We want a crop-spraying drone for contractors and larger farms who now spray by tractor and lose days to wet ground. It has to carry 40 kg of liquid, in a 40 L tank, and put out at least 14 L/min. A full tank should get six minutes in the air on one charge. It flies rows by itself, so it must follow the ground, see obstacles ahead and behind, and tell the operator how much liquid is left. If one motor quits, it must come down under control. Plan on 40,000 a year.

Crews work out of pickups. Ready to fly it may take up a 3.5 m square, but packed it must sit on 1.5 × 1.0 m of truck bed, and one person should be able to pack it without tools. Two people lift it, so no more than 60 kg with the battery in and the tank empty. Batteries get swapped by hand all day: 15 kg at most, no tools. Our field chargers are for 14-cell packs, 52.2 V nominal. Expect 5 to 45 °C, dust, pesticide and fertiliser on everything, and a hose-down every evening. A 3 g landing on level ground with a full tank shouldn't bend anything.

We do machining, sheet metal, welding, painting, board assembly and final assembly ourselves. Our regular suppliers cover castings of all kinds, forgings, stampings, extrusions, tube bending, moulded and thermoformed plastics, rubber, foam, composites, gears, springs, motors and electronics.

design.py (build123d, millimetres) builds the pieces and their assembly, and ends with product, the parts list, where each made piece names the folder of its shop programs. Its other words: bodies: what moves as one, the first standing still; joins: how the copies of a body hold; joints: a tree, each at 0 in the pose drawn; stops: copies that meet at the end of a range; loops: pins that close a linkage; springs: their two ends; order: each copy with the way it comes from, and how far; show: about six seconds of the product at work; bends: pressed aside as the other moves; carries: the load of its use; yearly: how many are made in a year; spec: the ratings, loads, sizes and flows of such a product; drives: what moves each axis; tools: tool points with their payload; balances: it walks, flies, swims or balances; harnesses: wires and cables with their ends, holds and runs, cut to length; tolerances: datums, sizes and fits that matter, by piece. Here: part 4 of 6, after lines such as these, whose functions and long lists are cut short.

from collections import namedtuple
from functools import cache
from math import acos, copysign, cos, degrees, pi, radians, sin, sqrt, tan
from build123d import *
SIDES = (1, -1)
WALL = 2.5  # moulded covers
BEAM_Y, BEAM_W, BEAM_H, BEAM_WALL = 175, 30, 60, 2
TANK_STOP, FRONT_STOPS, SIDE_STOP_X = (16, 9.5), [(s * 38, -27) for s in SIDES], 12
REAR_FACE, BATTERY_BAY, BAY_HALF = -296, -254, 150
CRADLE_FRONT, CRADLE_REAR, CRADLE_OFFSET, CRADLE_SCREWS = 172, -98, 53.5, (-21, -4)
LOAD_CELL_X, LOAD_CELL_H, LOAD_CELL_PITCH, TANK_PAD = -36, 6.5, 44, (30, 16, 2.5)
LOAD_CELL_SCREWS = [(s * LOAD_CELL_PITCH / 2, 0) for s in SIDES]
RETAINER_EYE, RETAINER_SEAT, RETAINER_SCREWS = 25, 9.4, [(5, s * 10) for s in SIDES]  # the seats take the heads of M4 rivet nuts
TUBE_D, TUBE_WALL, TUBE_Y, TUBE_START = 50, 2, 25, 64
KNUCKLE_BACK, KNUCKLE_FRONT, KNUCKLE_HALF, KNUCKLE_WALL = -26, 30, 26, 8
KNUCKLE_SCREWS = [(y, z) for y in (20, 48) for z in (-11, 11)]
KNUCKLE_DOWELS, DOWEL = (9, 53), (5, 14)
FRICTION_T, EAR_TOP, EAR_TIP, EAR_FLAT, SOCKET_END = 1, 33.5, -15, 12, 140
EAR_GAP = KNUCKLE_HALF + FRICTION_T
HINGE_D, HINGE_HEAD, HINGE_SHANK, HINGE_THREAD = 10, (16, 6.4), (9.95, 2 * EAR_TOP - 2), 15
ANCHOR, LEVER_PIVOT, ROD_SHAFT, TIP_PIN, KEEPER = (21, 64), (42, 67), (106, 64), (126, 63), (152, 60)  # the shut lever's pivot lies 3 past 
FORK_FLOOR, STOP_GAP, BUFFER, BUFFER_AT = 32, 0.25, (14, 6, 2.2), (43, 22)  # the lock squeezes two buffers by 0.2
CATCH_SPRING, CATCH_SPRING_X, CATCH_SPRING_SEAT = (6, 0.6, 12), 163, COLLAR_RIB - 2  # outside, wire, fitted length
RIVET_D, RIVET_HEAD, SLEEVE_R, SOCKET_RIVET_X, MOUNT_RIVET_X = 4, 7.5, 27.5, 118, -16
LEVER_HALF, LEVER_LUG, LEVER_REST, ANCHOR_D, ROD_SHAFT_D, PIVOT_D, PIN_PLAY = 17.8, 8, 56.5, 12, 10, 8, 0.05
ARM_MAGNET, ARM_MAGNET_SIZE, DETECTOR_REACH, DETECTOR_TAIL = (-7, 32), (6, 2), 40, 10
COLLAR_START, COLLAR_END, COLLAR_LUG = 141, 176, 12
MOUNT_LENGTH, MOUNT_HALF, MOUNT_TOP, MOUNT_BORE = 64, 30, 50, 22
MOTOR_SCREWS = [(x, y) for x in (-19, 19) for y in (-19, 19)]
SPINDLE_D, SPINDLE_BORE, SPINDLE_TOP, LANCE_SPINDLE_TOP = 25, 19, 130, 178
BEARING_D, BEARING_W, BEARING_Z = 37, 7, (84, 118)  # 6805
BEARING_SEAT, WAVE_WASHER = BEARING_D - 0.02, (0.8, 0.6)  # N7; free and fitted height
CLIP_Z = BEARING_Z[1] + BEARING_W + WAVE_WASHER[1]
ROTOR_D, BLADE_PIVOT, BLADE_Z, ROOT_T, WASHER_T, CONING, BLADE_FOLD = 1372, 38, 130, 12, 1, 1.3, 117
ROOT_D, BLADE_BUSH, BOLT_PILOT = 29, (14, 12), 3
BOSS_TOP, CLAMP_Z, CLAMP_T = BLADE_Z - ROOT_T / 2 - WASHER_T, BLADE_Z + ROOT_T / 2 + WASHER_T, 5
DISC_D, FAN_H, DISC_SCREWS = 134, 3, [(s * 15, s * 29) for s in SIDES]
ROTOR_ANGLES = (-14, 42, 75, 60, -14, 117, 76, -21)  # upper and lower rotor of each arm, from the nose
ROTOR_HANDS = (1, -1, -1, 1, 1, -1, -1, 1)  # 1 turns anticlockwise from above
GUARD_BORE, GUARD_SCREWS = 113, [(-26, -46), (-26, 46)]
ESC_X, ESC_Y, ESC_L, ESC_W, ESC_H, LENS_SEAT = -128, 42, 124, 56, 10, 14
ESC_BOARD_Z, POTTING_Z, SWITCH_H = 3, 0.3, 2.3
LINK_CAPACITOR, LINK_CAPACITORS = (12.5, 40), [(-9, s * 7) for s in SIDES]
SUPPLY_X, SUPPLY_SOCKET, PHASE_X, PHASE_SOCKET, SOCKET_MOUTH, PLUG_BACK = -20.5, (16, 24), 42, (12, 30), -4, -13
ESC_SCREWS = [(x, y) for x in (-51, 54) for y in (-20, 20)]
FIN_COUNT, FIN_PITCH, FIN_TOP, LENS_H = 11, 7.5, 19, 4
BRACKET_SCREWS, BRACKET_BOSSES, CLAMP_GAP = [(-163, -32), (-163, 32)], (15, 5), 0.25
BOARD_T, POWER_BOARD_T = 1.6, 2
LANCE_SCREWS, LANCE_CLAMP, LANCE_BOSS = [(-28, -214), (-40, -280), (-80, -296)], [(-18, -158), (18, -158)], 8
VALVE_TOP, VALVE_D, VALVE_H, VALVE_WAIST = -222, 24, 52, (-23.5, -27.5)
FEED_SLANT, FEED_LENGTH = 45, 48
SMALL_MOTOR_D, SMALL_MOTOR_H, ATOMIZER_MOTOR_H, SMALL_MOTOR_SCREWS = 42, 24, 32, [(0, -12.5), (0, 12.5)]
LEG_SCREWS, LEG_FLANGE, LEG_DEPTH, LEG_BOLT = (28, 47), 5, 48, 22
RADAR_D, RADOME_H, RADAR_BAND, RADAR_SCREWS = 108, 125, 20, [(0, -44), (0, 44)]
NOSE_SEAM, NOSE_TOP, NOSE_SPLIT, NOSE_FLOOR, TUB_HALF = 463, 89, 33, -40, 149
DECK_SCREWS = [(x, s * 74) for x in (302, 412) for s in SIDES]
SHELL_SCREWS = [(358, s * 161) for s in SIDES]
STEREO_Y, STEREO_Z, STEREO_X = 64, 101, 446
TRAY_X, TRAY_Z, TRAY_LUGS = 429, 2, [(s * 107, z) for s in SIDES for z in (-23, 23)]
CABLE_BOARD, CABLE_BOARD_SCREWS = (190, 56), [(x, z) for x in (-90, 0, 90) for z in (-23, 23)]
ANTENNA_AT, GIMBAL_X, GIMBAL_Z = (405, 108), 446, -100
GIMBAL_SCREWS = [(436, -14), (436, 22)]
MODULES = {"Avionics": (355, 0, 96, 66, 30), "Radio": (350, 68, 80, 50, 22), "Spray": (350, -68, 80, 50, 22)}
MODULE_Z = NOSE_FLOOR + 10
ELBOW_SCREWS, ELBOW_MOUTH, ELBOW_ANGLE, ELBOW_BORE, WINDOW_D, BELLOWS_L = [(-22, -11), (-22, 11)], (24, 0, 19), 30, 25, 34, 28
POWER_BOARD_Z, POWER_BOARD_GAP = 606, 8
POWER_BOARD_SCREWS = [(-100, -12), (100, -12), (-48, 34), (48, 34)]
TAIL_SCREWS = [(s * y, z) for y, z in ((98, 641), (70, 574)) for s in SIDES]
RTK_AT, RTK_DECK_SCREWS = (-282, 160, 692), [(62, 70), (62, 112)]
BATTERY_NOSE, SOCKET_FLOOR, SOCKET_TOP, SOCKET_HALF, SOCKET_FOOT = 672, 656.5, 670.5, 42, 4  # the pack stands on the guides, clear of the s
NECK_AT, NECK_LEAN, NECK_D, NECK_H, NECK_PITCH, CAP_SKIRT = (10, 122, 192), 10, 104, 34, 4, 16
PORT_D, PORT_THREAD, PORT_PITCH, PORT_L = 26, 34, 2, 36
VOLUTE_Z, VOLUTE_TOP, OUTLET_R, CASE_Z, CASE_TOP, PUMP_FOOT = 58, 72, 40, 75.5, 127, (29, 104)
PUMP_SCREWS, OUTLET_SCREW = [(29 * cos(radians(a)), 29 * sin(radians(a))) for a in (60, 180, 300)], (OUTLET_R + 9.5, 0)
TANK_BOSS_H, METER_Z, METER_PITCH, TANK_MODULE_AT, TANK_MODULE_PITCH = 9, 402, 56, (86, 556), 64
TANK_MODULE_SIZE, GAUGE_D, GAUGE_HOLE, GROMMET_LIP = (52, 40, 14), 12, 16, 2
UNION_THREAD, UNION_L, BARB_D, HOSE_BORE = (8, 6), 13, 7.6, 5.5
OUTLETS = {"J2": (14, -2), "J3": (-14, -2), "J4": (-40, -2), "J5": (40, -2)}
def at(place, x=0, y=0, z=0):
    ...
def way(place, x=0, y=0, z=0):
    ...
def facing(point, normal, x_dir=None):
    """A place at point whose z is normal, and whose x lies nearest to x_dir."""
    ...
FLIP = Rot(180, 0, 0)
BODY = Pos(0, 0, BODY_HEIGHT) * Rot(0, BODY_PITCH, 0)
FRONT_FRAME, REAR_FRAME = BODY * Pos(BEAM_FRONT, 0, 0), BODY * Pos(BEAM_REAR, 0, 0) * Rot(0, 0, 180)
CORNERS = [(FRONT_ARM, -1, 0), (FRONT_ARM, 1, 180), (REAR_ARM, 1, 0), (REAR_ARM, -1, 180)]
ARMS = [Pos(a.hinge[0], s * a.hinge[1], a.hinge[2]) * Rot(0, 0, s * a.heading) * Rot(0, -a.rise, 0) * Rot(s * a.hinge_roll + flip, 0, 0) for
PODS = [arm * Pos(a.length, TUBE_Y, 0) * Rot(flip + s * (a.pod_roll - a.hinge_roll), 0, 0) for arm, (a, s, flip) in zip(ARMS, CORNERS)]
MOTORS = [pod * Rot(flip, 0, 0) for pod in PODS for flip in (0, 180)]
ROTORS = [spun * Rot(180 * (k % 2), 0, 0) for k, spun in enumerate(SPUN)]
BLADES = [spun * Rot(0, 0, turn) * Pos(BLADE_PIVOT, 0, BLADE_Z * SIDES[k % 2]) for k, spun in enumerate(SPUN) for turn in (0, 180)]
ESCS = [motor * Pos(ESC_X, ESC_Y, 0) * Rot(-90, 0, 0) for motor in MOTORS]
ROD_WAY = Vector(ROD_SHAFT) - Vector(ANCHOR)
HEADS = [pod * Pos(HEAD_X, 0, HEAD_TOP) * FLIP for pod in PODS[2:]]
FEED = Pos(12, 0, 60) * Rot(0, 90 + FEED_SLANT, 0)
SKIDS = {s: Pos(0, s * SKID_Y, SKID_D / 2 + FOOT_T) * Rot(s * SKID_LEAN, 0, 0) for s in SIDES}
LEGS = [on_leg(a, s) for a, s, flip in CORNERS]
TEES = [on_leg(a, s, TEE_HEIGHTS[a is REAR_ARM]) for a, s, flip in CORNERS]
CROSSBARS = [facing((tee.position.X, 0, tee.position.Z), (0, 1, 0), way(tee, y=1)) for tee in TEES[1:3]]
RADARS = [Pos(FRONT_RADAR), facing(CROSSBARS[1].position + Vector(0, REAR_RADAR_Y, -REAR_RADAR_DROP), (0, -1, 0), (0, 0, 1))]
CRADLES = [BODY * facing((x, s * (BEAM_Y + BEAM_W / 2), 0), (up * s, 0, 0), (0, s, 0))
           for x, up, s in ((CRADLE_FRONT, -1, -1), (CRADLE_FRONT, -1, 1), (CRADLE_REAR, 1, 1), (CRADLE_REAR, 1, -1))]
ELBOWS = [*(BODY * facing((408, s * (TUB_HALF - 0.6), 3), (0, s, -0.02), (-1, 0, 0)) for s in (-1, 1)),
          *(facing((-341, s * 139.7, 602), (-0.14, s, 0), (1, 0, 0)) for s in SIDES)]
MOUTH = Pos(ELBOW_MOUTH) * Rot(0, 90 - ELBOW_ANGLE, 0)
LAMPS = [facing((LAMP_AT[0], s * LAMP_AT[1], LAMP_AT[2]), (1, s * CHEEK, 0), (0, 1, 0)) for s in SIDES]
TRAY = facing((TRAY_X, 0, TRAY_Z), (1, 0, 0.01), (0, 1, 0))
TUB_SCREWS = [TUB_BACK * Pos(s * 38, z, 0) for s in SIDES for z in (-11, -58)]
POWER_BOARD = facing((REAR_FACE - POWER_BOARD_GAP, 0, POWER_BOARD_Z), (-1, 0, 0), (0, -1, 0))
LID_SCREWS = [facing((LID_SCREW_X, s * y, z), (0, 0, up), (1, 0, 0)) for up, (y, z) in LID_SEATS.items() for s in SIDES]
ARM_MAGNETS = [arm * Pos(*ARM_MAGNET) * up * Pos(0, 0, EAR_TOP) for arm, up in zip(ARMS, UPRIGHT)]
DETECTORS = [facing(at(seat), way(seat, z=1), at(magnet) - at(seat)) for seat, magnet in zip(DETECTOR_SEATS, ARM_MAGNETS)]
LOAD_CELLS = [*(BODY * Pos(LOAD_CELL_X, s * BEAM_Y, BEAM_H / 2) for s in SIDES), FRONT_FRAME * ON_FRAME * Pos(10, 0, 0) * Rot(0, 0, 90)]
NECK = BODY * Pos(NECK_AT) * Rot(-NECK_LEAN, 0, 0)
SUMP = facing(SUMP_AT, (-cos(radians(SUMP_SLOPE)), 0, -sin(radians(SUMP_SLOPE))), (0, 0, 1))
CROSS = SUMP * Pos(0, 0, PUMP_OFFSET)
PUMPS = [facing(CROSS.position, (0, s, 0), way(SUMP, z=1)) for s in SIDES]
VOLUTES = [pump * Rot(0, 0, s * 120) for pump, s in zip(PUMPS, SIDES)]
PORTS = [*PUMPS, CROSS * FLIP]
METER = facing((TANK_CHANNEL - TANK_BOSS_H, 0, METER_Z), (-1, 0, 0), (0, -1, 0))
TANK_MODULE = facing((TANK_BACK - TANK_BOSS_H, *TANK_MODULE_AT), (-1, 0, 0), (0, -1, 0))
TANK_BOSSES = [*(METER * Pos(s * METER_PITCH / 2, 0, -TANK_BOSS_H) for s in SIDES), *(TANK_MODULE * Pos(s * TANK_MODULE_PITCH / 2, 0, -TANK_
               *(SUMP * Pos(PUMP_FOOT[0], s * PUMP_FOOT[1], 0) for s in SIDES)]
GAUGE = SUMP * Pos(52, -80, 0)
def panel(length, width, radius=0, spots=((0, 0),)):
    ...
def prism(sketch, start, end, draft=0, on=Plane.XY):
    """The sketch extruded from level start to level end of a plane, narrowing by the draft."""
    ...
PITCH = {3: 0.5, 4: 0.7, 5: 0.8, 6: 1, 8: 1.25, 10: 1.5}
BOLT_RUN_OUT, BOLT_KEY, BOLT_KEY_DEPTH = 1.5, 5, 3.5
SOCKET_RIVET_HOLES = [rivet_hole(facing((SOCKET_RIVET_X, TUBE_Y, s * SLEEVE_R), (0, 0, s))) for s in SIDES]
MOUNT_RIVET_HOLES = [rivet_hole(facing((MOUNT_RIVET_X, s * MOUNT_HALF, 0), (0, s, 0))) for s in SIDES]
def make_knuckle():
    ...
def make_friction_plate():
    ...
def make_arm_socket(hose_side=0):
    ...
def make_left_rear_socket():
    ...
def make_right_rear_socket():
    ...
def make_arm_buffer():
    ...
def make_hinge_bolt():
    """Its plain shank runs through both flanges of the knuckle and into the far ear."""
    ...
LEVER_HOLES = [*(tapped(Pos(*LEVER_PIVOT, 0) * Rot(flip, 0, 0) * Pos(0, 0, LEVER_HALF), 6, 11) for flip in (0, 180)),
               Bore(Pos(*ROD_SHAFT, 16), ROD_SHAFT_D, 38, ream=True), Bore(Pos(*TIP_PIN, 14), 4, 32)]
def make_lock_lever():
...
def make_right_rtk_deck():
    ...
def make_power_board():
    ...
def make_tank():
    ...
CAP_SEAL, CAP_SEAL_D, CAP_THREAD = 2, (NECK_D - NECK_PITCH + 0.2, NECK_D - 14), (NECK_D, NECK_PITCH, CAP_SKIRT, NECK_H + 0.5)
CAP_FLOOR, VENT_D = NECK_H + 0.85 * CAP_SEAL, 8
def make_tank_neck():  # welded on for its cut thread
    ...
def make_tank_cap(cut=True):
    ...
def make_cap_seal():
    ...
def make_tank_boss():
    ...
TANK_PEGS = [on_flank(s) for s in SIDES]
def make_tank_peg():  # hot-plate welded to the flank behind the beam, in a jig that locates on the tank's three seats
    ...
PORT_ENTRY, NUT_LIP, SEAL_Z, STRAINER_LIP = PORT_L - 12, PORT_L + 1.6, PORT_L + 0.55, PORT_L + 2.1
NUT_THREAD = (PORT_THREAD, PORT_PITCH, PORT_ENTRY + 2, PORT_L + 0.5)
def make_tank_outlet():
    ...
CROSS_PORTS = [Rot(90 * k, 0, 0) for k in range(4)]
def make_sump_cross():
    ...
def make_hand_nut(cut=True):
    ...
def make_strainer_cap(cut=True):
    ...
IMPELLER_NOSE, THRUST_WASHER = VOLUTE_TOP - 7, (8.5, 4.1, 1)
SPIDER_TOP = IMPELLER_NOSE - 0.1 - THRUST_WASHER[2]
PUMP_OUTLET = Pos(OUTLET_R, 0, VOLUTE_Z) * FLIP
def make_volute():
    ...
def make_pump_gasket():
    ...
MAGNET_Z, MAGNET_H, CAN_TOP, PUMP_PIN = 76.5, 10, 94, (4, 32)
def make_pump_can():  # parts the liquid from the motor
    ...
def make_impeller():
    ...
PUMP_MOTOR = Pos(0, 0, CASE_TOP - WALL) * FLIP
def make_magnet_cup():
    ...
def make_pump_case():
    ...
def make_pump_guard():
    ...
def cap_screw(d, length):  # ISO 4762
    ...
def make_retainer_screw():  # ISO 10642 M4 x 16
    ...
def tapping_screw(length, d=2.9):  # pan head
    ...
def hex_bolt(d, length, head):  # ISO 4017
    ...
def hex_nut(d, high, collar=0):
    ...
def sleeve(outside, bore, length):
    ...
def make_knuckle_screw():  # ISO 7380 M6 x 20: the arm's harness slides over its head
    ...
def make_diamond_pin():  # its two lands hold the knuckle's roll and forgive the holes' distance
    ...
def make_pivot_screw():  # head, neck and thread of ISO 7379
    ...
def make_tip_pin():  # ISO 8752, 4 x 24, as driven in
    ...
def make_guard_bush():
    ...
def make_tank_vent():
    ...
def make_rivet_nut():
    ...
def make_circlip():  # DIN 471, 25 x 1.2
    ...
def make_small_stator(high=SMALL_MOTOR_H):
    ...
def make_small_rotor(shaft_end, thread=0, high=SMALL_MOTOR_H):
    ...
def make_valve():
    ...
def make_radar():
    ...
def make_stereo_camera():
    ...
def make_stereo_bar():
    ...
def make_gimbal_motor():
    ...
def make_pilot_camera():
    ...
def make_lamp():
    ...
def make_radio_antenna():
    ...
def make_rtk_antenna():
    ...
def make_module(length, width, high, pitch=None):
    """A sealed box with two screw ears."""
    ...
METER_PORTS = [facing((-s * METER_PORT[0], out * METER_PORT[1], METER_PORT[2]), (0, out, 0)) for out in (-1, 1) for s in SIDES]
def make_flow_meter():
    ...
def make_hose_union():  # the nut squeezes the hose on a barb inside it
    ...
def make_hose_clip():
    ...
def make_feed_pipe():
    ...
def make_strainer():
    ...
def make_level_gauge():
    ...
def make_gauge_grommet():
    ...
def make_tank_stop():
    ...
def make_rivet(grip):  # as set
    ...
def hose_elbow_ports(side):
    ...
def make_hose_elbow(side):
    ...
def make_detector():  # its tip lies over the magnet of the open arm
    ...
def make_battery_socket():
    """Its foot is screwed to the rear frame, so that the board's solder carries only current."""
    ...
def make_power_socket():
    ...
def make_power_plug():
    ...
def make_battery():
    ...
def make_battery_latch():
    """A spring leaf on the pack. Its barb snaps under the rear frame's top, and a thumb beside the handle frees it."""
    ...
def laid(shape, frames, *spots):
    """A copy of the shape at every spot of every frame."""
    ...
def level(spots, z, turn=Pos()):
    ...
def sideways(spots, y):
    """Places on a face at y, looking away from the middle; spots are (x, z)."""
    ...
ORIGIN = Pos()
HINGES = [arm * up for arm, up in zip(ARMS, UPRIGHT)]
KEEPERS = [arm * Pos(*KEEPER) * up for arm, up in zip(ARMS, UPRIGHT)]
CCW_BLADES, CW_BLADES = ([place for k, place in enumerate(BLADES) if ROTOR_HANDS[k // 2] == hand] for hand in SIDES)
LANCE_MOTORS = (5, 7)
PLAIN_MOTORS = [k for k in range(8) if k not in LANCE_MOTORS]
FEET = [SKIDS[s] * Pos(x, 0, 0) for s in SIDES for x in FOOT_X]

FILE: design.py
HANGERS = [RADARS[1], RADARS[1] * Pos(0, 0, RADAR_BAND + RADOME_H) * FLIP]
ANTENNAS = [BODY * Pos(ANTENNA_AT[0], s * ANTENNA_AT[1], NOSE_FLOOR) for s in SIDES]
RTKS = [Pos(RTK_AT[0], s * RTK_AT[1], RTK_AT[2]) for s in SIDES]
STEREOS = [BODY * facing((STEREO_X, s * STEREO_Y, STEREO_Z), (1, 0, 0), (0, 1, 0)) for s in SIDES]
STEREO_BAR = BODY * facing((BAR_X, 0, BAR_Z), (1, 0, 0), (0, 1, 0))
MODULE_AT = {name: BODY * Pos(x, y, MODULE_Z) for name, (x, y, *size) in MODULES.items()}
LOCK_ROD = facing(ROD_SHAFT, ROD_WAY, (0, 0, 1))
DOWEL_SEATS = [facing((KNUCKLE_BACK - DOWEL[1] / 2, y, 0), (1, 0, 0), (0, 0, 1)) for y in KNUCKLE_DOWELS]
SLEEVE_GRIP, MOUNT_GRIP = (outside - TUBE_D / 2 + TUBE_WALL for outside in (SLEEVE_R, MOUNT_HALF))
CATCH_SPRINGS = [arm * facing((CATCH_SPRING_X, CATCH_SPRING_SEAT, 0), (0, 1, 0)) for arm in ARMS]
HANGER_SCREWS = [hanger * hole.place for hanger, wide in zip(HANGERS, (True, False)) for hole in hanger_holes(wide)[:-1]]
OUTLET_AT = [POWER_BOARD * Pos(*spot, POWER_BOARD_T) for spot in OUTLETS.values()]
TANK_STOPS = [*(FRONT_FRAME * facing((0, y, z), (-1, 0, 0)) for y, z in FRONT_STOPS), *(BODY * facing((SIDE_STOP_X, s * GUIDE_SEAT, 0), (0, -s, 0)) for s in SIDES)]
# Along each side's line: pump, both ends of the meter, both ends of the elbow; then valve inlet, valve outlet and feed pipe
UNIONS = [place for k, s in enumerate(SIDES) for place in (VOLUTES[k] * PUMP_OUTLET, *(METER * p for p in METER_PORTS[k::2]), *(HOSE_ELBOWS[k] * p for p in hose_elbow_ports(s)))]
CLIPS = [place for pod, head in zip(PODS[2:], HEADS) for place in (pod * Pos(0, 0, VALVE_TOP + 10), pod * Pos(0, 0, VALVE_TOP - VALVE_H - 8) * FLIP, head * FEED * Pos(0, 0, FEED_LENGTH))]
ROD_TURN = facing((0, 0, 0), (0, 0, 1), ROD_WAY)

if __name__ == "__main__":
    short_screw = tapping_screw(9.5)
    assembly = Compound(children=[
        FRONT_FRAME * make_front_frame(),  # Front frame-1
        REAR_FRAME * make_rear_frame(),  # Rear frame-1
        BODY * make_left_beam(),  # Left beam-1
        BODY * make_right_beam(),  # Right beam-1
        *laid(cap_screw(6, 12), [BODY], *(p for s in SIDES for p in sideways(BEAM_SCREWS, s * (BEAM_Y + BEAM_W / 2)))),  # Beam screw
        *laid(cap_screw(6, 12), [BODY], *(p * FLIP for s in SIDES for p in sideways(BEAM_SCREWS[2:], s * GUIDE_SEAT))),  # Beam screw
        Pos() * make_left_guide(),  # Left guide-1
        Pos() * make_right_guide(),  # Right guide-1
        *laid(cap_screw(6, 16), [BODY], *(p * FLIP for s in SIDES for p in sideways(BEAM_SCREWS[:2], s * (GUIDE_SEAT - GUIDE_SLEEVE[2])))),  # Guide screw
        *laid(sleeve(*GUIDE_SLEEVE), [BODY], *(p * FLIP for s in SIDES for p in sideways(BEAM_SCREWS[:2], s * GUIDE_SEAT))),  # Guide sleeve
        *laid(make_tank_stop(), TANK_STOPS),  # Tank stop
        *laid(make_rivet_nut(), CRADLES, *(facing((0, y, 0), (1, 0, 0)) for y in CRADLE_SCREWS)),  # Rivet nut
        *laid(make_rivet_nut(), RETAINERS, *level(RETAINER_SCREWS, 0)),  # Rivet nut
        *laid(make_cradle(), CRADLES),  # Cradle
        *laid(cap_screw(4, 16), CRADLES, *(b.place for b in CRADLE_HOLES)),  # Cradle screw
        *laid(make_module(32, 18, LOAD_CELL_H, LOAD_CELL_PITCH), LOAD_CELLS),  # Load cell
        *laid(short_screw, LOAD_CELLS[:2], *level(LOAD_CELL_SCREWS, 3)),  # Side cell screw
        *laid(cap_screw(3, 8), LOAD_CELLS[2:], *level(LOAD_CELL_SCREWS, 3)),  # Front cell screw
        *laid(prism(panel(*TANK_PAD[:2], 4), 0, TANK_PAD[2]), LOAD_CELLS, Pos(0, 0, LOAD_CELL_H)),  # Tank pad
        *laid(make_detector(), DETECTORS),  # Arm detector
        *laid(cap_screw(3, 10), DETECTORS, Pos(0, 0, 5)),  # Detector screw

        *laid(make_skid(), SKIDS.values()),  # Skid
        *laid(make_leg_bracket(), LEGS),  # Leg bracket
        *laid(cap_screw(6, 16), LEGS, *(Pos(x, 0, 0) * FLIP for x in LEG_SCREWS)),  # Leg screw
        *laid(cap_screw(5, 45), LEGS, *sideways([(0, -LEG_BOLT)], 16.9)),  # Leg bolt
        *laid(hex_nut(5, 4.7, 1.5), LEGS, *sideways([(0, -LEG_BOLT)], -16.9)),  # Leg nut
        CROSSBARS[0] * make_front_crossbar(),  # Front crossbar-1
        CROSSBARS[1] * make_rear_crossbar(),  # Rear crossbar-1
        *laid(make_tee_cap(), TEES),  # Tee cap
        *laid(make_tee_base(), TEES),  # Tee base
        *laid(tapping_screw(13), TEES, *sideways(TEE_SPOTS[:2], TEE_BOSS[0])),  # Tee screw
        *laid(tapping_screw(32), TEES, *sideways(TEE_SPOTS[2:], TEE_BOSS[2])),  # Crossbar screw
        *laid(make_foot(), FEET),  # Foot
        *laid(cap_screw(3, 16), FEET, *sideways([(0, FOOT_SCREW_Z)], CLAMP_HALF)),  # Foot screw
        *laid(hex_nut(3, 2.4, 1.6), FEET, *sideways([(0, FOOT_SCREW_Z)], -CLAMP_HALF)),  # Foot nut
        HANGERS[0] * make_radar_hanger(),  # Radar hanger-1
        HANGERS[1] * make_dome_hanger(),  # Dome hanger-1
        *laid(cap_screw(3, 16), HANGER_SCREWS),  # Hanger screw
        *laid(hex_nut(3, 2.4, 1.6), HANGER_SCREWS, Pos(0, 0, -2 * CLAMP_HALF) * FLIP),  # Hanger nut
        *laid(make_radar(), RADARS),  # Radar
        *laid(make_radome(), RADARS, Pos(0, 0, RADAR_BAND)),  # Radome
        *laid(cap_screw(4, 10), RADARS[:1], *level(RADAR_SCREWS, -WALL, FLIP)),  # Radar screw
        *laid(cap_screw(4, 10), RADARS[1:], *level(RADAR_SCREWS, -HANGER_T, FLIP)),  # Radar screw

        *laid(make_knuckle(), ARMS),  # Knuckle
        *laid(make_knuckle_screw(), ARMS, *(facing((KNUCKLE_BACK + KNUCKLE_WALL, y, z), (1, 0, 0)) for y, z in KNUCKLE_SCREWS)),  # Knuckle screw
        *laid(sleeve(16, 10.2, 2 * (KNUCKLE_HALF - KNUCKLE_WALL)), ARMS, Pos(0, 0, KNUCKLE_WALL - KNUCKLE_HALF)),  # Hinge spacer
        *laid(sleeve(DOWEL[0], 0, DOWEL[1]), ARMS, DOWEL_SEATS[0]),  # Knuckle dowel
        *laid(make_diamond_pin(), ARMS, DOWEL_SEATS[1]),  # Diamond pin
        *laid(make_hinge_bolt(), HINGES, Pos(0, 0, EAR_TOP)),  # Hinge bolt
        *laid(hex_nut(10, 8.4, 3), HINGES, FLIP * Pos(0, 0, EAR_TOP)),  # Hinge nut
        *laid(make_friction_plate(), ARMS, Pos(0, 0, KNUCKLE_HALF), Pos(0, 0, -EAR_GAP)),  # Friction plate
        *laid(make_arm_socket(), ARMS[:2]),  # Arm socket
        ARMS[2] * make_left_rear_socket(),  # Left rear socket-1
        ARMS[3] * make_right_rear_socket(),  # Right rear socket-1
        *laid(sleeve(ARM_MAGNET_SIZE[0], 0, ARM_MAGNET_SIZE[1]), ARM_MAGNETS, FLIP),  # Arm magnet
        *laid(make_arm_buffer(), ARMS, *(facing((FORK_FLOOR, BUFFER_AT[0], s * BUFFER_AT[1]), (-1, 0, 0), (0, 1, 0)) for s in SIDES)),  # Arm buffer
        *laid(make_lock_lever(), ARMS),  # Lock lever
        *laid(make_pivot_screw(), ARMS, *(b.place for b in LEVER_HOLES[:2])),  # Pivot screw
        *laid(make_lock_tip(), ARMS),  # Lock tip
        *laid(make_tip_pin(), ARMS, Pos(*TIP_PIN)),  # Tip pin
        *laid(make_anchor_pin(), ARMS, Pos(*ANCHOR) * ROD_TURN),  # Anchor pin
        *laid(make_rod_shaft(), ARMS, Pos(*ROD_SHAFT) * ROD_TURN),  # Rod shaft
        *laid(hex_bolt(5, 95, 3.5), ARMS, LOCK_ROD * Pos(0, 0, (ROD_SHAFT_D - PIN_PLAY) / 2)),  # Lock rod
        *laid(hex_nut(5, 4.7), ARMS, LOCK_ROD * FLIP * Pos(0, 0, (ROD_SHAFT_D - PIN_PLAY) / 2)),  # Rod nut
        *laid(sleeve(ANCHOR_D + 2, ANCHOR_D + 0.2, 15), ARMS, *(Pos(*ANCHOR) * turn * Pos(0, 0, 2.75) for turn in (Pos(), FLIP))),  # Anchor spacer
        *laid(make_lock_collar(), ARMS),  # Lock collar
        *laid(cap_screw(4, 30), KEEPERS, Pos(0, 0, COLLAR_LUG)),  # Collar screw
        *laid(hex_nut(4, 3.2, 1.8), KEEPERS, FLIP * Pos(0, 0, COLLAR_LUG)),  # Collar nut
        *laid(make_safety_catch(), ARMS),  # Safety catch
        *laid(make_catch_spring(), CATCH_SPRINGS),  # Catch spring
        PODS[0] * make_arm_tube(0),  # Right front tube-1
        PODS[1] * make_arm_tube(1),  # Left front tube-1
        *laid(make_arm_tube(2), PODS[2:]),  # Rear tube
        *laid(make_rivet(SLEEVE_GRIP), ARMS, *(b.place for b in SOCKET_RIVET_HOLES)),  # Socket rivet
        *laid(make_rivet(MOUNT_GRIP), PODS, *(b.place for b in MOUNT_RIVET_HOLES)),  # Mount rivet

        *laid(make_motor_mount(), PODS),  # Motor mount
        *laid(sleeve(MOUNT_BORE - 0.1, MOUNT_BORE - 2, 25), PODS[2:], Pos(0, 0, -MOUNT_TOP)),  # Hose bush
        *laid(make_stator_carrier(), MOTORS),  # Stator carrier
        *laid(cap_screw(4, 12), MOTORS, *level(MOTOR_SCREWS, CARRIER_FLOOR)),  # Motor screw
        *laid(make_stator(), MOTORS),  # Stator
        *laid(make_spindle(), [MOTORS[k] for k in PLAIN_MOTORS]),  # Spindle
        *laid(make_lance_spindle(), [MOTORS[k] for k in LANCE_MOTORS]),  # Lance spindle
        *laid(sleeve(28.8, SPINDLE_D, BEARING_W), MOTORS, *(Pos(0, 0, z) for z in BEARING_Z)),  # Inner ring
        *laid(sleeve(BEARING_D, 29.3, BEARING_W), MOTORS, *(Pos(0, 0, z) for z in BEARING_Z)),  # Outer ring
        *laid(sleeve(28, SPINDLE_D + 0.2, BEARING_Z[1] - BEARING_Z[0] - BEARING_W), MOTORS, Pos(0, 0, BEARING_Z[0] + BEARING_W)),  # Bearing spacer
        *laid(sleeve(28.6, SPINDLE_D + 0.2, WAVE_WASHER[0]), MOTORS, Pos(0, 0, CLIP_Z - WAVE_WASHER[0])),  # Wave washer
        *laid(make_circlip(), MOTORS, Pos(0, 0, CLIP_Z)),  # Circlip
        *laid(make_bell(), ROTORS),  # Bell
        *laid(make_magnet_ring(), ROTORS),  # Magnet ring
        *laid(make_rotor_disc(), ROTORS),  # Rotor disc
        *laid(cap_screw(3, 10), ROTORS, *level(DISC_SCREWS, DISC_Z + 2)),  # Disc screw
        *laid(make_blade_clamp(), ROTORS),  # Blade clamp
        *laid(make_hub_cap(), [ROTORS[k] for k in PLAIN_MOTORS], Pos(0, 0, CLAMP_TOP)),  # Hub cap
        *laid(make_blade_bolt(), ROTORS, *level(PIVOTS, CLAMP_Z + CLAMP_T)),  # Blade bolt
        *laid(sleeve(24, BLADE_BUSH[1] + 0.2, WASHER_T), ROTORS, *level(PIVOTS, BOSS_TOP), *level(PIVOTS, CLAMP_Z - WASHER_T)),  # Blade washer
        *laid(Torus(RING_R, 1), ROTORS, *level(PIVOTS, CLAMP_Z + RING_GROOVE / 2)),  # Blade ring
        *laid(make_ccw_blade(), CCW_BLADES),  # CCW blade
        *laid(make_cw_blade(), CW_BLADES),  # CW blade
        *laid(make_ccw_spar(), CCW_BLADES),  # CCW spar
        *laid(make_cw_spar(), CW_BLADES),  # CW spar
        *laid(sleeve(*BLADE_BUSH, ROOT_T), BLADES, Pos(0, 0, -ROOT_T / 2)),  # Blade bush
        *laid(make_left_guard(), PODS),  # Left guard
        *laid(make_right_guard(), PODS),  # Right guard
        *laid(make_guard_bush(), MOTORS, *sideways(GUARD_SCREWS, GUARD_SEAT)),  # Guard bush
        *laid(cap_screw(3, 20), MOTORS, *sideways(GUARD_SCREWS, GUARD_SEAT)),  # Guard screw
        *laid(make_controller_bracket(), MOTORS),  # Controller bracket
        *laid(tapping_screw(19, 4.2), MOTORS, Pos(*BRACKET_SCREWS[1], BRACKET_BOSSES[1])),  # Bracket screw
        *laid(make_controller_board(), ESCS, Pos(0, 0, ESC_BOARD_Z)),  # Controller board
        *laid(make_link_capacitor(), ESCS, *level(LINK_CAPACITORS, 0)),  # Link capacitor
        *laid(make_controller_socket(SUPPLY_X, SUPPLY_SOCKET), ESCS),  # Supply socket
        *laid(make_controller_socket(PHASE_X, PHASE_SOCKET), ESCS),  # Phase socket
        *laid(make_controller_plug(SUPPLY_X, SUPPLY_SOCKET), ESCS),  # Supply plug
        *laid(make_controller_plug(PHASE_X, PHASE_SOCKET), ESCS),  # Phase plug
        *laid(make_potting(), ESCS),  # Potting
        *laid(make_gap_pad(), ESCS),  # Gap pad
        *laid(make_controller_case(), ESCS),  # Controller case
        *laid(make_controller_lens(), ESCS, Pos(LED_X, 0, LENS_SEAT)),  # Controller lens
        *laid(tapping_screw(25), ESCS, *level(ESC_SCREWS[:2], LENS_SEAT + LENS_H)),  # Lens screw
        *laid(tapping_screw(19), ESCS, *level(ESC_SCREWS[2:], ESC_H)),  # Controller screw

        *laid(make_left_lance(), PODS[2:]),  # Left lance
        *laid(make_right_lance(), PODS[2:]),  # Right lance
        *laid(tapping_screw(16), PODS[2:], *sideways(LANCE_SCREWS + LANCE_CLAMP, LANCE_BOSS)),  # Lance screw
        *laid(make_valve(), PODS[2:], Pos(0, 0, VALVE_TOP)),  # Valve
        *laid(make_atomizer_head(), HEADS),  # Atomizer head
        *laid(short_screw, HEADS, *(b.place * Pos(0, 0, out) for b, out in zip(HEAD_HOLES[1:], (WALL + 0.2, 0.5) * 2))),  # Head screw
        *laid(make_motor_shield(), HEADS),  # Motor shield
        *laid(make_feed_pipe(), HEADS, FEED),  # Feed pipe
        *laid(make_hose_clip(), CLIPS),  # Hose clip
        *laid(make_small_stator(ATOMIZER_MOTOR_H), HEADS, Pos(0, 0, WALL)),  # Atomizer stator
        *laid(make_small_rotor(SPRAY_Z + 4 - WALL, 6, ATOMIZER_MOTOR_H), HEADS, Pos(0, 0, WALL)),  # Atomizer rotor
        *laid(cap_screw(3, 8), HEADS, *level(SMALL_MOTOR_SCREWS, 0, FLIP)),  # Atomizer screw
        *laid(make_spray_disc(), HEADS),  # Spray disc
        *laid(make_toothed_disc(), HEADS),  # Toothed disc
        *laid(hex_nut(4, 3.2, 1.8), HEADS, Pos(0, 0, SPRAY_Z + 4)),  # Disc nut

        BODY * make_nose_tub(),  # Nose tub-1
        *laid(cap_screw(4, 10), [BODY], *(p * Pos(0, 0, WALL) for p in TUB_SCREWS)),  # Tub screw
        BODY * make_nose_shell(),  # Nose shell-1
        *laid(short_screw, [BODY], *level(SHELL_SCREWS, NOSE_SPLIT + WALL)),  # Shell screw
        BODY * make_radar_deck(),  # Radar deck-1
        *laid(short_screw, [BODY], *level(DECK_SCREWS, NOSE_TOP + 2)),  # Deck screw
        *laid(make_stereo_camera(), STEREOS),  # Stereo camera
        BODY * make_front_cover(),  # Front cover-1
        *laid(short_screw, [BODY], *(b.place * Pos(0, 0, 3) for b in SHELL_HOLES)),  # Cover screw
        *laid(make_lamp(), [BODY], *LAMPS),  # Lamp
        *laid(make_lamp_bezel(), [BODY], *LAMPS),  # Lamp bezel
        BODY * TRAY * make_board_tray(),  # Board tray-1
        *laid(tapping_screw(9.5, 2.2), [BODY * TRAY], *level(TRAY_LUGS, WALL)),  # Tray screw
        BODY * TRAY * Pos(0, 0, TRAY_SEAT) * make_cable_board(),  # Cable board-1
        *laid(short_screw, [BODY * TRAY], *level(CABLE_BOARD_SCREWS, TRAY_SEAT + BOARD_T)),  # Cable board screw
        MODULE_AT["Avionics"] * make_module(*MODULES["Avionics"][2:]),  # Avionics module-1
        MODULE_AT["Radio"] * make_module(*MODULES["Radio"][2:]),  # Radio module-1
        MODULE_AT["Spray"] * make_module(*MODULES["Spray"][2:]),  # Spray module-1
        *laid(short_screw, [BODY], *level(MODULE_SCREWS, MODULE_Z + 3)),  # Module screw
        *laid(make_radio_antenna(), ANTENNAS),  # Radio antenna
        *laid(hex_nut(8, 4), ANTENNAS, Pos(0, 0, WALL)),  # Antenna nut
        BODY * make_camera_bracket(),  # Camera bracket-1
        *laid(tapping_screw(13), [BODY], *level(GIMBAL_SCREWS, NOSE_FLOOR - 3, FLIP)),  # Camera screw
        STEREO_BAR * make_stereo_bar(),  # Stereo bar-1
        *laid(tapping_screw(13, 2.2), [STEREO_BAR], *(Pos(s * BAR_SCREW, 0, BAR_SEAT) for s in SIDES)),  # Bar screw
        BODY * GIMBAL * make_gimbal_motor(),  # Gimbal motor-1
        BODY * GIMBAL * make_pilot_camera(),  # Pilot camera-1
        *laid(cap_screw(3, 8), [BODY], *YOKE_SCREWS),  # Gimbal screw

        *laid(make_cable_elbow(), ELBOWS),  # Cable elbow
        *laid(short_screw, ELBOWS, *level(ELBOW_SCREWS, -WALL, FLIP)),  # Elbow screw
        *laid(make_bellows(), ELBOWS, MOUTH),  # Bellows

        Pos() * make_tail_cover(),  # Tail cover-1
        *laid(cap_screw(3, 8), [ORIGIN], *(facing((REAR_FACE - WALL, y, z), (-1, 0, 0)) for y, z in TAIL_SCREWS)),  # Tail screw
        Pos() * make_tail_bulkhead(),  # Tail bulkhead-1
        Pos() * make_lid_gasket(),  # Lid gasket-1
        Pos() * make_tail_lid(),  # Tail lid-1
        *laid(tapping_screw(9.5, 2.2), LID_SCREWS),  # Lid screw
        POWER_BOARD * make_power_board(),  # Power board-1
        *laid(make_power_socket(), OUTLET_AT),  # Power socket
        *laid(make_power_plug(), OUTLET_AT),  # Power plug
        *laid(sleeve(6, 3.2, POWER_BOARD_GAP), [POWER_BOARD], *level(POWER_BOARD_SCREWS, -POWER_BOARD_GAP)),  # Board spacer
        *laid(cap_screw(3, 16), [POWER_BOARD], *level(POWER_BOARD_SCREWS, POWER_BOARD_T)),  # Power board screw
        Pos() * make_battery_socket(),  # Battery socket-1
        *laid(cap_screw(4, 10), SOCKET_SEATS, Pos(0, 0, SOCKET_FOOT)),  # Socket screw
        Pos() * make_battery(),  # Battery-1
        Pos() * make_battery_latch(),  # Battery latch-1
        Pos() * make_left_rtk_deck(),  # Left RTK deck-1
        Pos() * make_right_rtk_deck(),  # Right RTK deck-1
        *laid(cap_screw(3, 8), RTK_DECK_SEATS[1] + RTK_DECK_SEATS[-1], Pos(0, 0, WALL)),  # RTK deck screw
        *laid(make_rtk_antenna(), RTKS),  # RTK antenna
        *laid(hex_nut(12, 6), RTKS, Pos(0, 0, -WALL) * FLIP),  # RTK nut

        NECK * make_tank(),  # Tank-1
        NECK * make_tank_neck(),  # Tank neck-1
        NECK * make_tank_cap(),  # Tank cap-1
        NECK * Pos(0, 0, CAP_FLOOR - CAP_SEAL) * make_cap_seal(),  # Cap seal-1
        NECK * Pos(0, 0, CAP_FLOOR + 7) * make_tank_vent(),  # Tank vent-1
        *laid(make_tank_boss(), TANK_BOSSES),  # Tank boss
        *laid(short_screw, TANK_BOSSES, Pos(0, 0, TANK_BOSS_H + 3)),  # Tank screw
        *laid(make_tank_peg(), TANK_PEGS),  # Tank peg
        *laid(make_tank_retainer(), RETAINERS),  # Tank retainer
        *laid(make_retainer_screw(), RETAINERS, *level(RETAINER_SCREWS, RETAINER_BASE)),  # Retainer screw
        SUMP * make_tank_outlet(),  # Tank outlet-1
        GAUGE * make_gauge_grommet(),  # Gauge grommet-1
        GAUGE * make_level_gauge(),  # Level gauge-1
        METER * make_flow_meter(),  # Flow meter-1
        TANK_MODULE * make_module(*TANK_MODULE_SIZE, TANK_MODULE_PITCH),  # Tank module-1
        CROSS * make_sump_cross(),  # Sump cross-1
        *laid(make_hand_nut(), PORTS),  # Hand nut
        *laid(Torus(14.25, 1.25), [*(port * Pos(0, 0, SEAL_Z) for port in PORTS), CROSS * Pos(0, 0, (PORT_L + STRAINER_LIP) / 2)]),  # O-ring
        CROSS * Pos(0, 0, -PORT_ENTRY) * make_strainer(),  # Strainer-1
        CROSS * make_strainer_cap(),  # Strainer cap-1
        *laid(make_volute(), VOLUTES),  # Volute
        *laid(make_pump_gasket(), VOLUTES),  # Pump gasket
        *laid(make_pump_can(), VOLUTES),  # Pump can
        *laid(sleeve(PUMP_PIN[0], 0, PUMP_PIN[1]), PUMPS, Pos(0, 0, CAN_TOP - 2 - PUMP_PIN[1])),  # Pump pin
        *laid(sleeve(*THRUST_WASHER), PUMPS, Pos(0, 0, SPIDER_TOP)),  # Thrust washer
        *laid(make_impeller(), PUMPS),  # Impeller
        *laid(sleeve(21, 9.1, MAGNET_H), PUMPS, Pos(0, 0, MAGNET_Z)),  # Inner magnet
        *laid(sleeve(36, 28, MAGNET_H), PUMPS, Pos(0, 0, MAGNET_Z)),  # Outer magnet
        *laid(make_magnet_cup(), PUMPS),  # Magnet cup
        *laid(make_small_stator(), PUMPS, PUMP_MOTOR),  # Pump stator
        *laid(make_small_rotor(SMALL_MOTOR_H + 5), PUMPS, PUMP_MOTOR),  # Pump rotor
        *laid(make_pump_case(), PUMPS),  # Pump case
        *laid(tapping_screw(25), PUMPS, *level(PUMP_SCREWS, VOLUTE_Z, FLIP)),  # Pump screw
        *laid(tapping_screw(13), VOLUTES, Pos(*OUTLET_SCREW, CASE_Z)),  # Outlet screw
        *laid(make_pump_guard(), PUMPS, Pos(0, 0, CASE_TOP)),  # Pump guard
        *laid(cap_screw(3, 10), PUMPS, *level(SMALL_MOTOR_SCREWS, CASE_TOP + WALL)),  # Pump motor screw
        HOSE_ELBOWS[0] * make_hose_elbow(1),  # Left hose elbow-1
        HOSE_ELBOWS[1] * make_hose_elbow(-1),  # Right hose elbow-1
        *laid(short_screw, HOSE_ELBOWS, *level(HOSE_ELBOW_SCREWS, 3)),  # Hose elbow screw
        *laid(make_hose_union(), UNIONS),  # Hose union
    ])


# Pieces
def made(material, finish, *names, **more):
    return {name: {"folder": name.lower().replace(" ", "_"), "material": material, "finish": finish, **more} for name in names}


def standard(size, *names):
    return {name: {"bought": size, "finish": "stainless steel"} for name in names}


def unit(name, material, finish, grams, *threads):
    return {"bought": name, "material": material, "finish": finish, "grams": grams, **({"threads": list(threads)} if threads else {})}


def thread(male, d, pitch, start, end, on=Pos()):
    return {"male": male, "d": d, "pitch": pitch, "from": at(on, z=start), "to": at(on, z=end)}


BLACK, GREY, DARK = "#1d1e21 plastic", "#9ea3a9 plastic", "#55595f plastic"
GLOSS, COATED = "#1b1c1f paint", "#25262a paint"
MAIN_MOTOR = "frameless brushless outrunner motor 10033, 48 KV, 52 V 4000 W"
ATOMIZER_MOTOR, PUMP_DRIVE = "sealed brushless motor 3520 with built-in CAN electronics and valve switch, 280 KV, 52 V 210 W", "sealed brushless motor 3512, 200 KV, 52 V 120 W"
PACK = "lithium battery pack 14S 52.2 V 30 Ah with BMS protection, thermistor, fuse, power switch, latch and keyed socket with floating contacts"
GIMBAL_UNIT, COUPLING = "pilot camera on a one-axis servo gimbal, 12 V 4 W", "coaxial magnetic coupling, 8 poles, 0.2 N m"
MOTOR_THREADS = [thread(False, 3, 0.5, 0, 7, Pos(*spot)) for spot in SMALL_MOTOR_SCREWS]


def union_threads(places):
    return [thread(False, UNION_THREAD[0], PITCH[UNION_THREAD[0]], 0, -UNION_THREAD[1] - 0.8, place) for place in places]


PIECES = {
    **made("aluminium 6061-T6", GLOSS, "Front frame", "Rear frame", "Left beam", "Right beam", "Skid", "Front crossbar", "Rear crossbar", "Knuckle", "Motor mount", "Tank retainer"),
    **made("aluminium 6061-T6", GLOSS, "Bell", threads=[thread(False, b.tap, PITCH[b.tap], 0, -b.tap_depth, b.place) for b in BELL_HOLES if b.tap]),
    **made("aluminium A380", COATED, "Leg bracket", "Arm socket", "Left rear socket", "Right rear socket", "Lock lever", "Blade clamp", "Controller case"),
    **made("aluminium A380", "aluminium", "Stator carrier"),
    **made("aluminium 7075-T6", "aluminium", "Spindle", "Lance spindle"),
    **made("stainless steel 420", "stainless steel", "Anchor pin", "Rod shaft"),
    **made("stainless steel 304", "stainless steel", "Blade bolt", threads=[thread(True, 8, PITCH[8], -BOLT_SHOULDER[1] - BOLT_RUN_OUT, -BOLT_SHOULDER[1] - BOLT_THREAD[1])]),
    **made("stainless steel 304", "stainless steel", "Hinge bolt", threads=[thread(True, HINGE_D, PITCH[HINGE_D], -HINGE_SHANK[1] - BOLT_RUN_OUT, -HINGE_SHANK[1] - HINGE_THREAD)]),
    **made("stainless steel 304", "stainless steel", "Catch spring"),
    **made("PA6-GF30", "#eef0f3 plastic", "CCW blade", "CW blade", "CCW spar", "CW spar"),
    **made("PA6-GF30", BLACK, "Left guide", "Right guide", "Cradle", "Tee cap", "Tee base", "Radar hanger", "Dome hanger", "Lock collar", "Lock tip", "Safety catch", "Rotor disc",
           "Controller bracket", "Left lance", "Right lance", "Atomizer head", "Motor shield", "Board tray", "Camera bracket", "Magnet cup", "Pump case", "Pump guard"),
    **made("ASA", GREY, "Nose tub", "Nose shell", "Radar deck", "Front cover", "Tail cover", "Tail lid", "Left RTK deck", "Right RTK deck", "Radome"),
    **made("ASA", DARK, "Cable elbow", "Lamp bezel"),
    **made("acetal (POM)", BLACK, "Friction plate", "Spray disc", "Toothed disc"),
    **made("PC", "clear", "Controller lens"),
    **made("FR4", BLACK, "Controller board", "Power board", "Cable board"),
    **made("foam", "#26272a plastic", "Left guard", "Right guard"),  # expanded polypropylene
    **made("rubber EPDM", "black rubber", "Foot", "Bellows", "Cap seal", "Hub cap", "Lid gasket", "Tail bulkhead"),
    **made("TPU", "black rubber", "Arm buffer"),
    **made("silicone", "grey rubber", "Gap pad"),
    **made("rubber FKM", "black rubber", "Pump gasket"),
    **made("HDPE", "#d9dadb plastic", "Tank neck", threads=[thread(True, NECK_D, NECK_PITCH, CAP_SKIRT, NECK_H)]),
    **made("HDPE", "#d9dadb plastic", "Tank", "Tank boss", "Tank peg", "Tank outlet"),
    **made("PP", "#3a3c40 plastic", "Tank cap", threads=[thread(False, *CAP_THREAD)]),
    **made("PP-GF30", BLACK, "Sump cross", threads=[thread(True, PORT_THREAD, PORT_PITCH, PORT_ENTRY, PORT_L, port) for port in CROSS_PORTS]),
    **made("PP-GF30", BLACK, "Hand nut", "Strainer cap", threads=[thread(False, *NUT_THREAD)]),
    **made("PPS-GF40", BLACK, "Volute", "Pump can", "Impeller"),

    **standard("ISO4762 M3x8", "Front cell screw", "Atomizer screw", "Gimbal screw", "Tail screw", "RTK deck screw"),
    **standard("ISO4762 M3x10", "Disc screw", "Detector screw", "Pump motor screw"),
    **standard("ISO4762 M3x16", "Foot screw", "Hanger screw", "Power board screw"),
    **standard("ISO4762 M3x20", "Guard screw"),
    **standard("ISO4762 M4x10", "Radar screw", "Tub screw", "Socket screw"),
    **standard("ISO4762 M4x12", "Motor screw"),
    **standard("ISO4762 M4x16", "Cradle screw"),
    **standard("ISO10642 M4x16", "Retainer screw"),
    **standard("ISO4762 M4x30", "Collar screw"),
    **standard("TAPPING 4.2x19", "Bracket screw"),
    **standard("ISO4762 M5x45", "Leg bolt"),
    **standard("ISO4762 M6x12", "Beam screw"),
    **standard("ISO4762 M6x16", "Leg screw", "Guide screw"),
    **standard("ISO7380 M6x20", "Knuckle screw"),
    **standard("ISO4017 M5x95", "Lock rod"),
    **standard("TAPPING 2.2x9.5", "Tray screw", "Lid screw"),
    **standard("TAPPING 2.2x13", "Bar screw"),
    **standard("TAPPING 2.9x9.5", "Head screw", "Side cell screw", "Shell screw", "Deck screw", "Cover screw", "Cable board screw", "Module screw", "Elbow screw", "Tank screw", "Hose elbow screw"),
    **standard("TAPPING 2.9x13", "Tee screw", "Camera screw", "Outlet screw"),
    **standard("TAPPING 2.9x16", "Lance screw"),
    **standard("TAPPING 2.9x19", "Controller screw"),
    **standard("TAPPING 2.9x25", "Pump screw", "Lens screw"),
    **standard("TAPPING 2.9x32", "Crossbar screw"),
    **standard("ISO4032 M5", "Rod nut"),
    **standard("ISO10511 M3", "Foot nut", "Hanger nut"),
    **standard("ISO10511 M4", "Collar nut", "Disc nut"),
    **standard("ISO7040 M5", "Leg nut"),
    **standard("ISO7040 M10", "Hinge nut"),
    **standard("ISO4035 M8", "Antenna nut"),
    **standard("ISO4035 M12", "RTK nut"),
    **standard("ISO2338 4x32", "Pump pin"),
    **standard("ISO2338 5x14", "Knuckle dowel"),
    **standard("BEARING 6805", "Inner ring", "Outer ring"),
    "O-ring": {"bought": "ORING 26x2.5", "material": "rubber FKM"},
    "Blade ring": {"bought": "ORING 16x2", "material": "rubber FKM"},
    "Arm magnet": {"bought": "MAGNET 6x2", "finish": COATED},
    "Pivot screw": unit("shoulder screw 8 x 8, M6, 12.9, zinc flake coated", "alloy steel 12.9", "zinc steel", 10, thread(True, 6, 1, -2.6, -11)),
    "Diamond pin": unit("diamond dowel pin 5 x 14, hardened and ground, shank 5 p6, lands 4.95, stainless", "stainless steel 420", "stainless steel", 1.7),
    "Tip pin": unit("slotted spring pin ISO 8752 4 x 24, heavy duty, stainless", "stainless spring steel 301", "stainless steel", 1.4),
    "Rivet nut": unit("blind rivet nut M4, flat head, sheet 0.5-3, steel", "zinc steel", "zinc steel", 1.4, thread(False, 4, 0.7, -5.5, -10)),
    "Circlip": unit("shaft circlip DIN 471 25 x 1.2, groove 23.9 x 1.3", "spring steel", "blackened spring steel", 1.8) | {"flexible": True},
    "Hinge spacer": unit("spacer sleeve 16 x 10.2 x 36", "aluminium", COATED, 12),
    "Anchor spacer": unit("spacer sleeve 14 x 12.2 x 15", "PA6", BLACK, 0.6),
    "Bearing spacer": unit("spacer sleeve 28 x 25.2 x 27", "aluminium", "aluminium", 8.5),
    "Board spacer": unit("spacer sleeve 6 x 3.2 x 8", "PA6", BLACK, 0.2),
    "Guard bush": unit("nylon shoulder bush 5 x 3.2 x 13, flange 10 x 1", "PA6", BLACK, 0.3),
    "Hose bush": unit("nylon cable bush 21.9 x 20 x 25", "PA6", BLACK, 1.8),
    "Blade washer": unit("PTFE washer 24 x 12.2 x 1", "PTFE", "white plastic", 0.7),
    "Blade bush": unit("wrapped plain bush 12 x 14 x 12, bronze backed, PTFE lined", "phosphor bronze", "brass", 4),
    "Guide sleeve": unit("compression limiter 9 x 6.2 x 4", "aluminium", "aluminium", 0.4),
    "Wave washer": unit("wave spring washer 25.2 x 28.6, free height 0.8", "stainless spring steel 301", "stainless steel", 0.4) | {"flexible": True},
    "Thrust washer": unit("alumina thrust washer 8.5 x 4.1 x 1", "ceramic", "white plastic", 0.2),
    "Socket rivet": unit("countersunk blind rivet 4 x 8, stainless", "stainless steel 304", COATED, 0.8),
    "Mount rivet": unit("countersunk blind rivet 4 x 12, stainless", "stainless steel 304", COATED, 1.1),
    "Gauge grommet": unit("rubber grommet for a 16 mm hole, bore 12, wall 3", "rubber FKM", "black rubber", 1.8),
    "Hose union": unit("hose connector M8 with barb and union nut for 9.5 x 6.4 hose", "stainless steel 316", BLACK, 12, thread(True, UNION_THREAD[0], PITCH[UNION_THREAD[0]], 0, -UNION_THREAD[1])),
    "Hose clip": unit("ear clip 10.5 for 9.5 x 6.4 hose", "stainless steel 304", "stainless steel", 1.5),

    **{f"{side} front tube": unit(f"carbon fibre tube 50 x 46 x 718, slotted and drilled, {side.lower()}", "carbon fibre", "#34363a plastic", 330) for side in ("Left", "Right")},
    "Rear tube": unit("carbon fibre tube 50 x 46 x 743, slotted and drilled", "carbon fibre", "#34363a plastic", 340),
    "Stator": unit(MAIN_MOTOR, "copper", "copper", 820),
    "Magnet ring": unit(MAIN_MOTOR, "steel", COATED, 390),
    "Atomizer stator": unit(ATOMIZER_MOTOR, "steel", "blackened steel", 115, *MOTOR_THREADS),
    "Atomizer rotor": unit(ATOMIZER_MOTOR, "stainless steel", "stainless steel", 70, thread(True, 4, 0.7, SPRAY_Z + 4 - WALL, SPRAY_Z + 10 - WALL)),
    "Pump stator": unit(PUMP_DRIVE, "steel", "blackened steel", 75, *MOTOR_THREADS),
    "Pump rotor": unit(PUMP_DRIVE, "stainless steel", "stainless steel", 45),
    "Inner magnet": unit(COUPLING, "neodymium", BLACK, 20),
    "Outer magnet": unit(COUPLING, "neodymium", "nickel", 30),
    "Valve": unit("inline solenoid valve 12 V 4 W, barbs for 7 mm hose", "PP", BLACK, 60),
    "Tank vent": unit("duckbill air inlet valve for an 8 mm hole", "rubber FKM", "black rubber", 0.6),
    "Feed pipe": unit("stainless tube 7 x 5.5 x 48 with a hose barb", "stainless steel 316", "stainless steel", 6),
    "Strainer": unit("strainer cartridge 24 x 80, 50 mesh", "stainless steel 316", "stainless steel", 10),
    "Flow meter": unit("two-channel electromagnetic flow meter 12 V 1 W", "PP", BLACK, 130, *union_threads(METER_PORTS)),
    "Level gauge": unit("optical liquid level sensor, 12 mm, push-in, 5 V", "HDPE", BLACK, 10),
    "Left hose elbow": unit("flanged hose elbow with two M8 ports, left", "PP", BLACK, 10, *union_threads(hose_elbow_ports(1))),
    "Right hose elbow": unit("flanged hose elbow with two M8 ports, right", "PP", BLACK, 10, *union_threads(hose_elbow_ports(-1))),
    "Tank module": unit("sealed two-channel pump driver module 52 V 6 A", "aluminium", BLACK, 60),
    "Avionics module": unit("sealed flight controller module with IMU, barometer and vision processor, 12 V 15 W", "aluminium", "aluminium", 260),
    "Radio module": unit("sealed radio link and dual RTK receiver module, 12 V 8 W", "aluminium", "aluminium", 120),
    "Spray module": unit("sealed spray control and weighing module, 12 V 3 W", "aluminium", "aluminium", 110),
    "Radar": unit("phased-array radar unit 24 GHz, 12 V 12 W", "aluminium", "#303236 paint", 380, *(thread(False, 4, 0.7, 0, 10, Pos(*spot)) for spot in RADAR_SCREWS)),
    "Stereo camera": unit("sealed camera module 15 mm, 5 V", "glass", BLACK, 6),
    "Stereo bar": unit("stereo camera module, 128 mm base, 5 V", "aluminium", DARK, 55),
    "Gimbal motor": unit(GIMBAL_UNIT, "aluminium", DARK, 40, *(thread(False, 3, 0.5, -3, -10, GIMBAL.inverse() * place) for place in YOKE_SCREWS)),
    "Pilot camera": unit(GIMBAL_UNIT, "aluminium", "#303236 paint", 55),
    "Lamp": unit("twin LED spot lamp module with driver, 12 V 4 W", "aluminium", "chrome", 35),
    "Radio antenna": unit("2.4 and 5.8 GHz rod antenna, M8 bulkhead", "ABS", "#303236 plastic", 18, thread(True, 8, 1.25, 0, 10)),
    "RTK antenna": unit("helical GNSS antenna, M12 bulkhead", "ASA", GREY, 35, thread(True, 12, 1.75, 0, -11)),
    "Load cell": unit("flat load cell 50 kg", "aluminium", "aluminium", 18),
    "Tank pad": unit("self-adhesive rubber pad 30 x 16 x 2.5", "rubber EPDM", "black rubber", 1.3),
    "Arm detector": unit("Hall sensor 5 V, 3 mT, in a flat case with a screw hole", "PA6", BLACK, 6),
    "Tank stop": unit("self-adhesive polyurethane bumper 16 x 9.5", "TPU", "black rubber", 1.7),
    "Link capacitor": unit("low-ESR electrolytic capacitor 560 uF 80 V, 12.5 x 40", "aluminium", BLACK, 7),
    "Potting": unit("silicone potting compound", "silicone", "black rubber", 25),
    "Supply socket": unit("sealed board socket 80 V, 2 x 60 A and 4 signal pins", "PA6", BLACK, 5),
    "Supply plug": unit("sealed cable plug 80 V, 2 x 60 A and 4 signal pins", "PA6", BLACK, 7),
    "Phase socket": unit("sealed board socket 80 V, 3 x 60 A", "PA6", BLACK, 5),
    "Phase plug": unit("sealed angled cable plug 80 V, 3 x 60 A", "PA6", BLACK, 7),
    "Power socket": unit("sealed board socket 80 V, 2 x 120 A", "PA6", BLACK, 10),
    "Power plug": unit("sealed cable plug 80 V, 2 x 120 A", "PA6", BLACK, 14),
    "Battery socket": unit("flanged two-blade battery connector 60 V 350 A with two data pins", "PA6", BLACK, 130),
    "Battery": unit(PACK, "PC-ABS", "#46494e plastic", 12068),
    "Battery latch": unit(PACK, "stainless spring steel 301", "blackened spring steel", 32) | {"flexible": True},
}


# Bodies, joints and drives
def copies(k, *kinds):
    """The names of the k-th set (from 0) of each kind; a kind is a piece's name, or (name, copies in a set)."""
    counted = [(kind, 1) if isinstance(kind, str) else kind for kind in kinds]
    return [f"{name}-{k * count + i + 1}" for name, count in counted for i in range(count)]


def one(k, name):
    return f"{name}-{k + 1}"


def hinge(name, on, place, axis=1, **more):
    return {"name": name, "type": "hinge", "on": on, "moves": name, "at": at(place), "axis": way(place, z=axis), **more}


ARM_NAMES = ["front right", "front left", "rear left", "rear right"]
SIDE_NAMES = ["left", "right"]
ROTOR_NAMES = [f"{arm} {deck} rotor" for arm in ARM_NAMES for deck in ("upper", "lower")]
BLADE_NAMES = [name.replace("rotor", f"blade {b}") for name in ROTOR_NAMES for b in (1, 2)]
SOCKETS = ["Arm socket-1", "Arm socket-2", "Left rear socket-1", "Right rear socket-1"]
TUBES = ["Right front tube-1", "Left front tube-1", "Rear tube-1", "Rear tube-2"]
SPINDLES = [one(LANCE_MOTORS.index(m), "Lance spindle") if m in LANCE_MOTORS else one(PLAIN_MOTORS.index(m), "Spindle") for m in range(8)]
HUB_CAPS = [[] if m in LANCE_MOTORS else [one(PLAIN_MOTORS.index(m), "Hub cap")] for m in range(8)]
BLADE_PAIRS, SPAR_PAIRS = ([copies(ROTOR_HANDS[:m].count(hand), (f"CCW {shot}" if hand > 0 else f"CW {shot}", 2)) for m, hand in enumerate(ROTOR_HANDS)] for shot in ("blade", "spar"))
RETAINER_NUTS = [copies(len(CRADLES) + k, ("Rivet nut", 2)) for k in range(2)]
RPM = 6  # degrees a second
OVER_CENTRE = 0.26  # degrees that an arm springs as its lock passes centre


def stowed(*arms):
    """The settings that lay each rotor's blades side by side, clear of the body as the arms fold."""
    settings = {}
    for m in (2 * k + deck for k in arms for deck in (0, 1)):
        kind, s, flip = CORNERS[m // 2]
        settings[ROTOR_NAMES[m]] = ROTOR_HANDS[m] * (90 - ROTOR_ANGLES[m] + s * (kind.heading + kind.stow)) % 360
        settings |= {name: 90 * turn for name, turn in zip(BLADE_NAMES[2 * m:], SIDES)}
    return settings


bodies, joints, joins, loops, stops, bends, springs, drives = {"frame": ["Front frame-1"]}, [], [], [], [], [], [], []
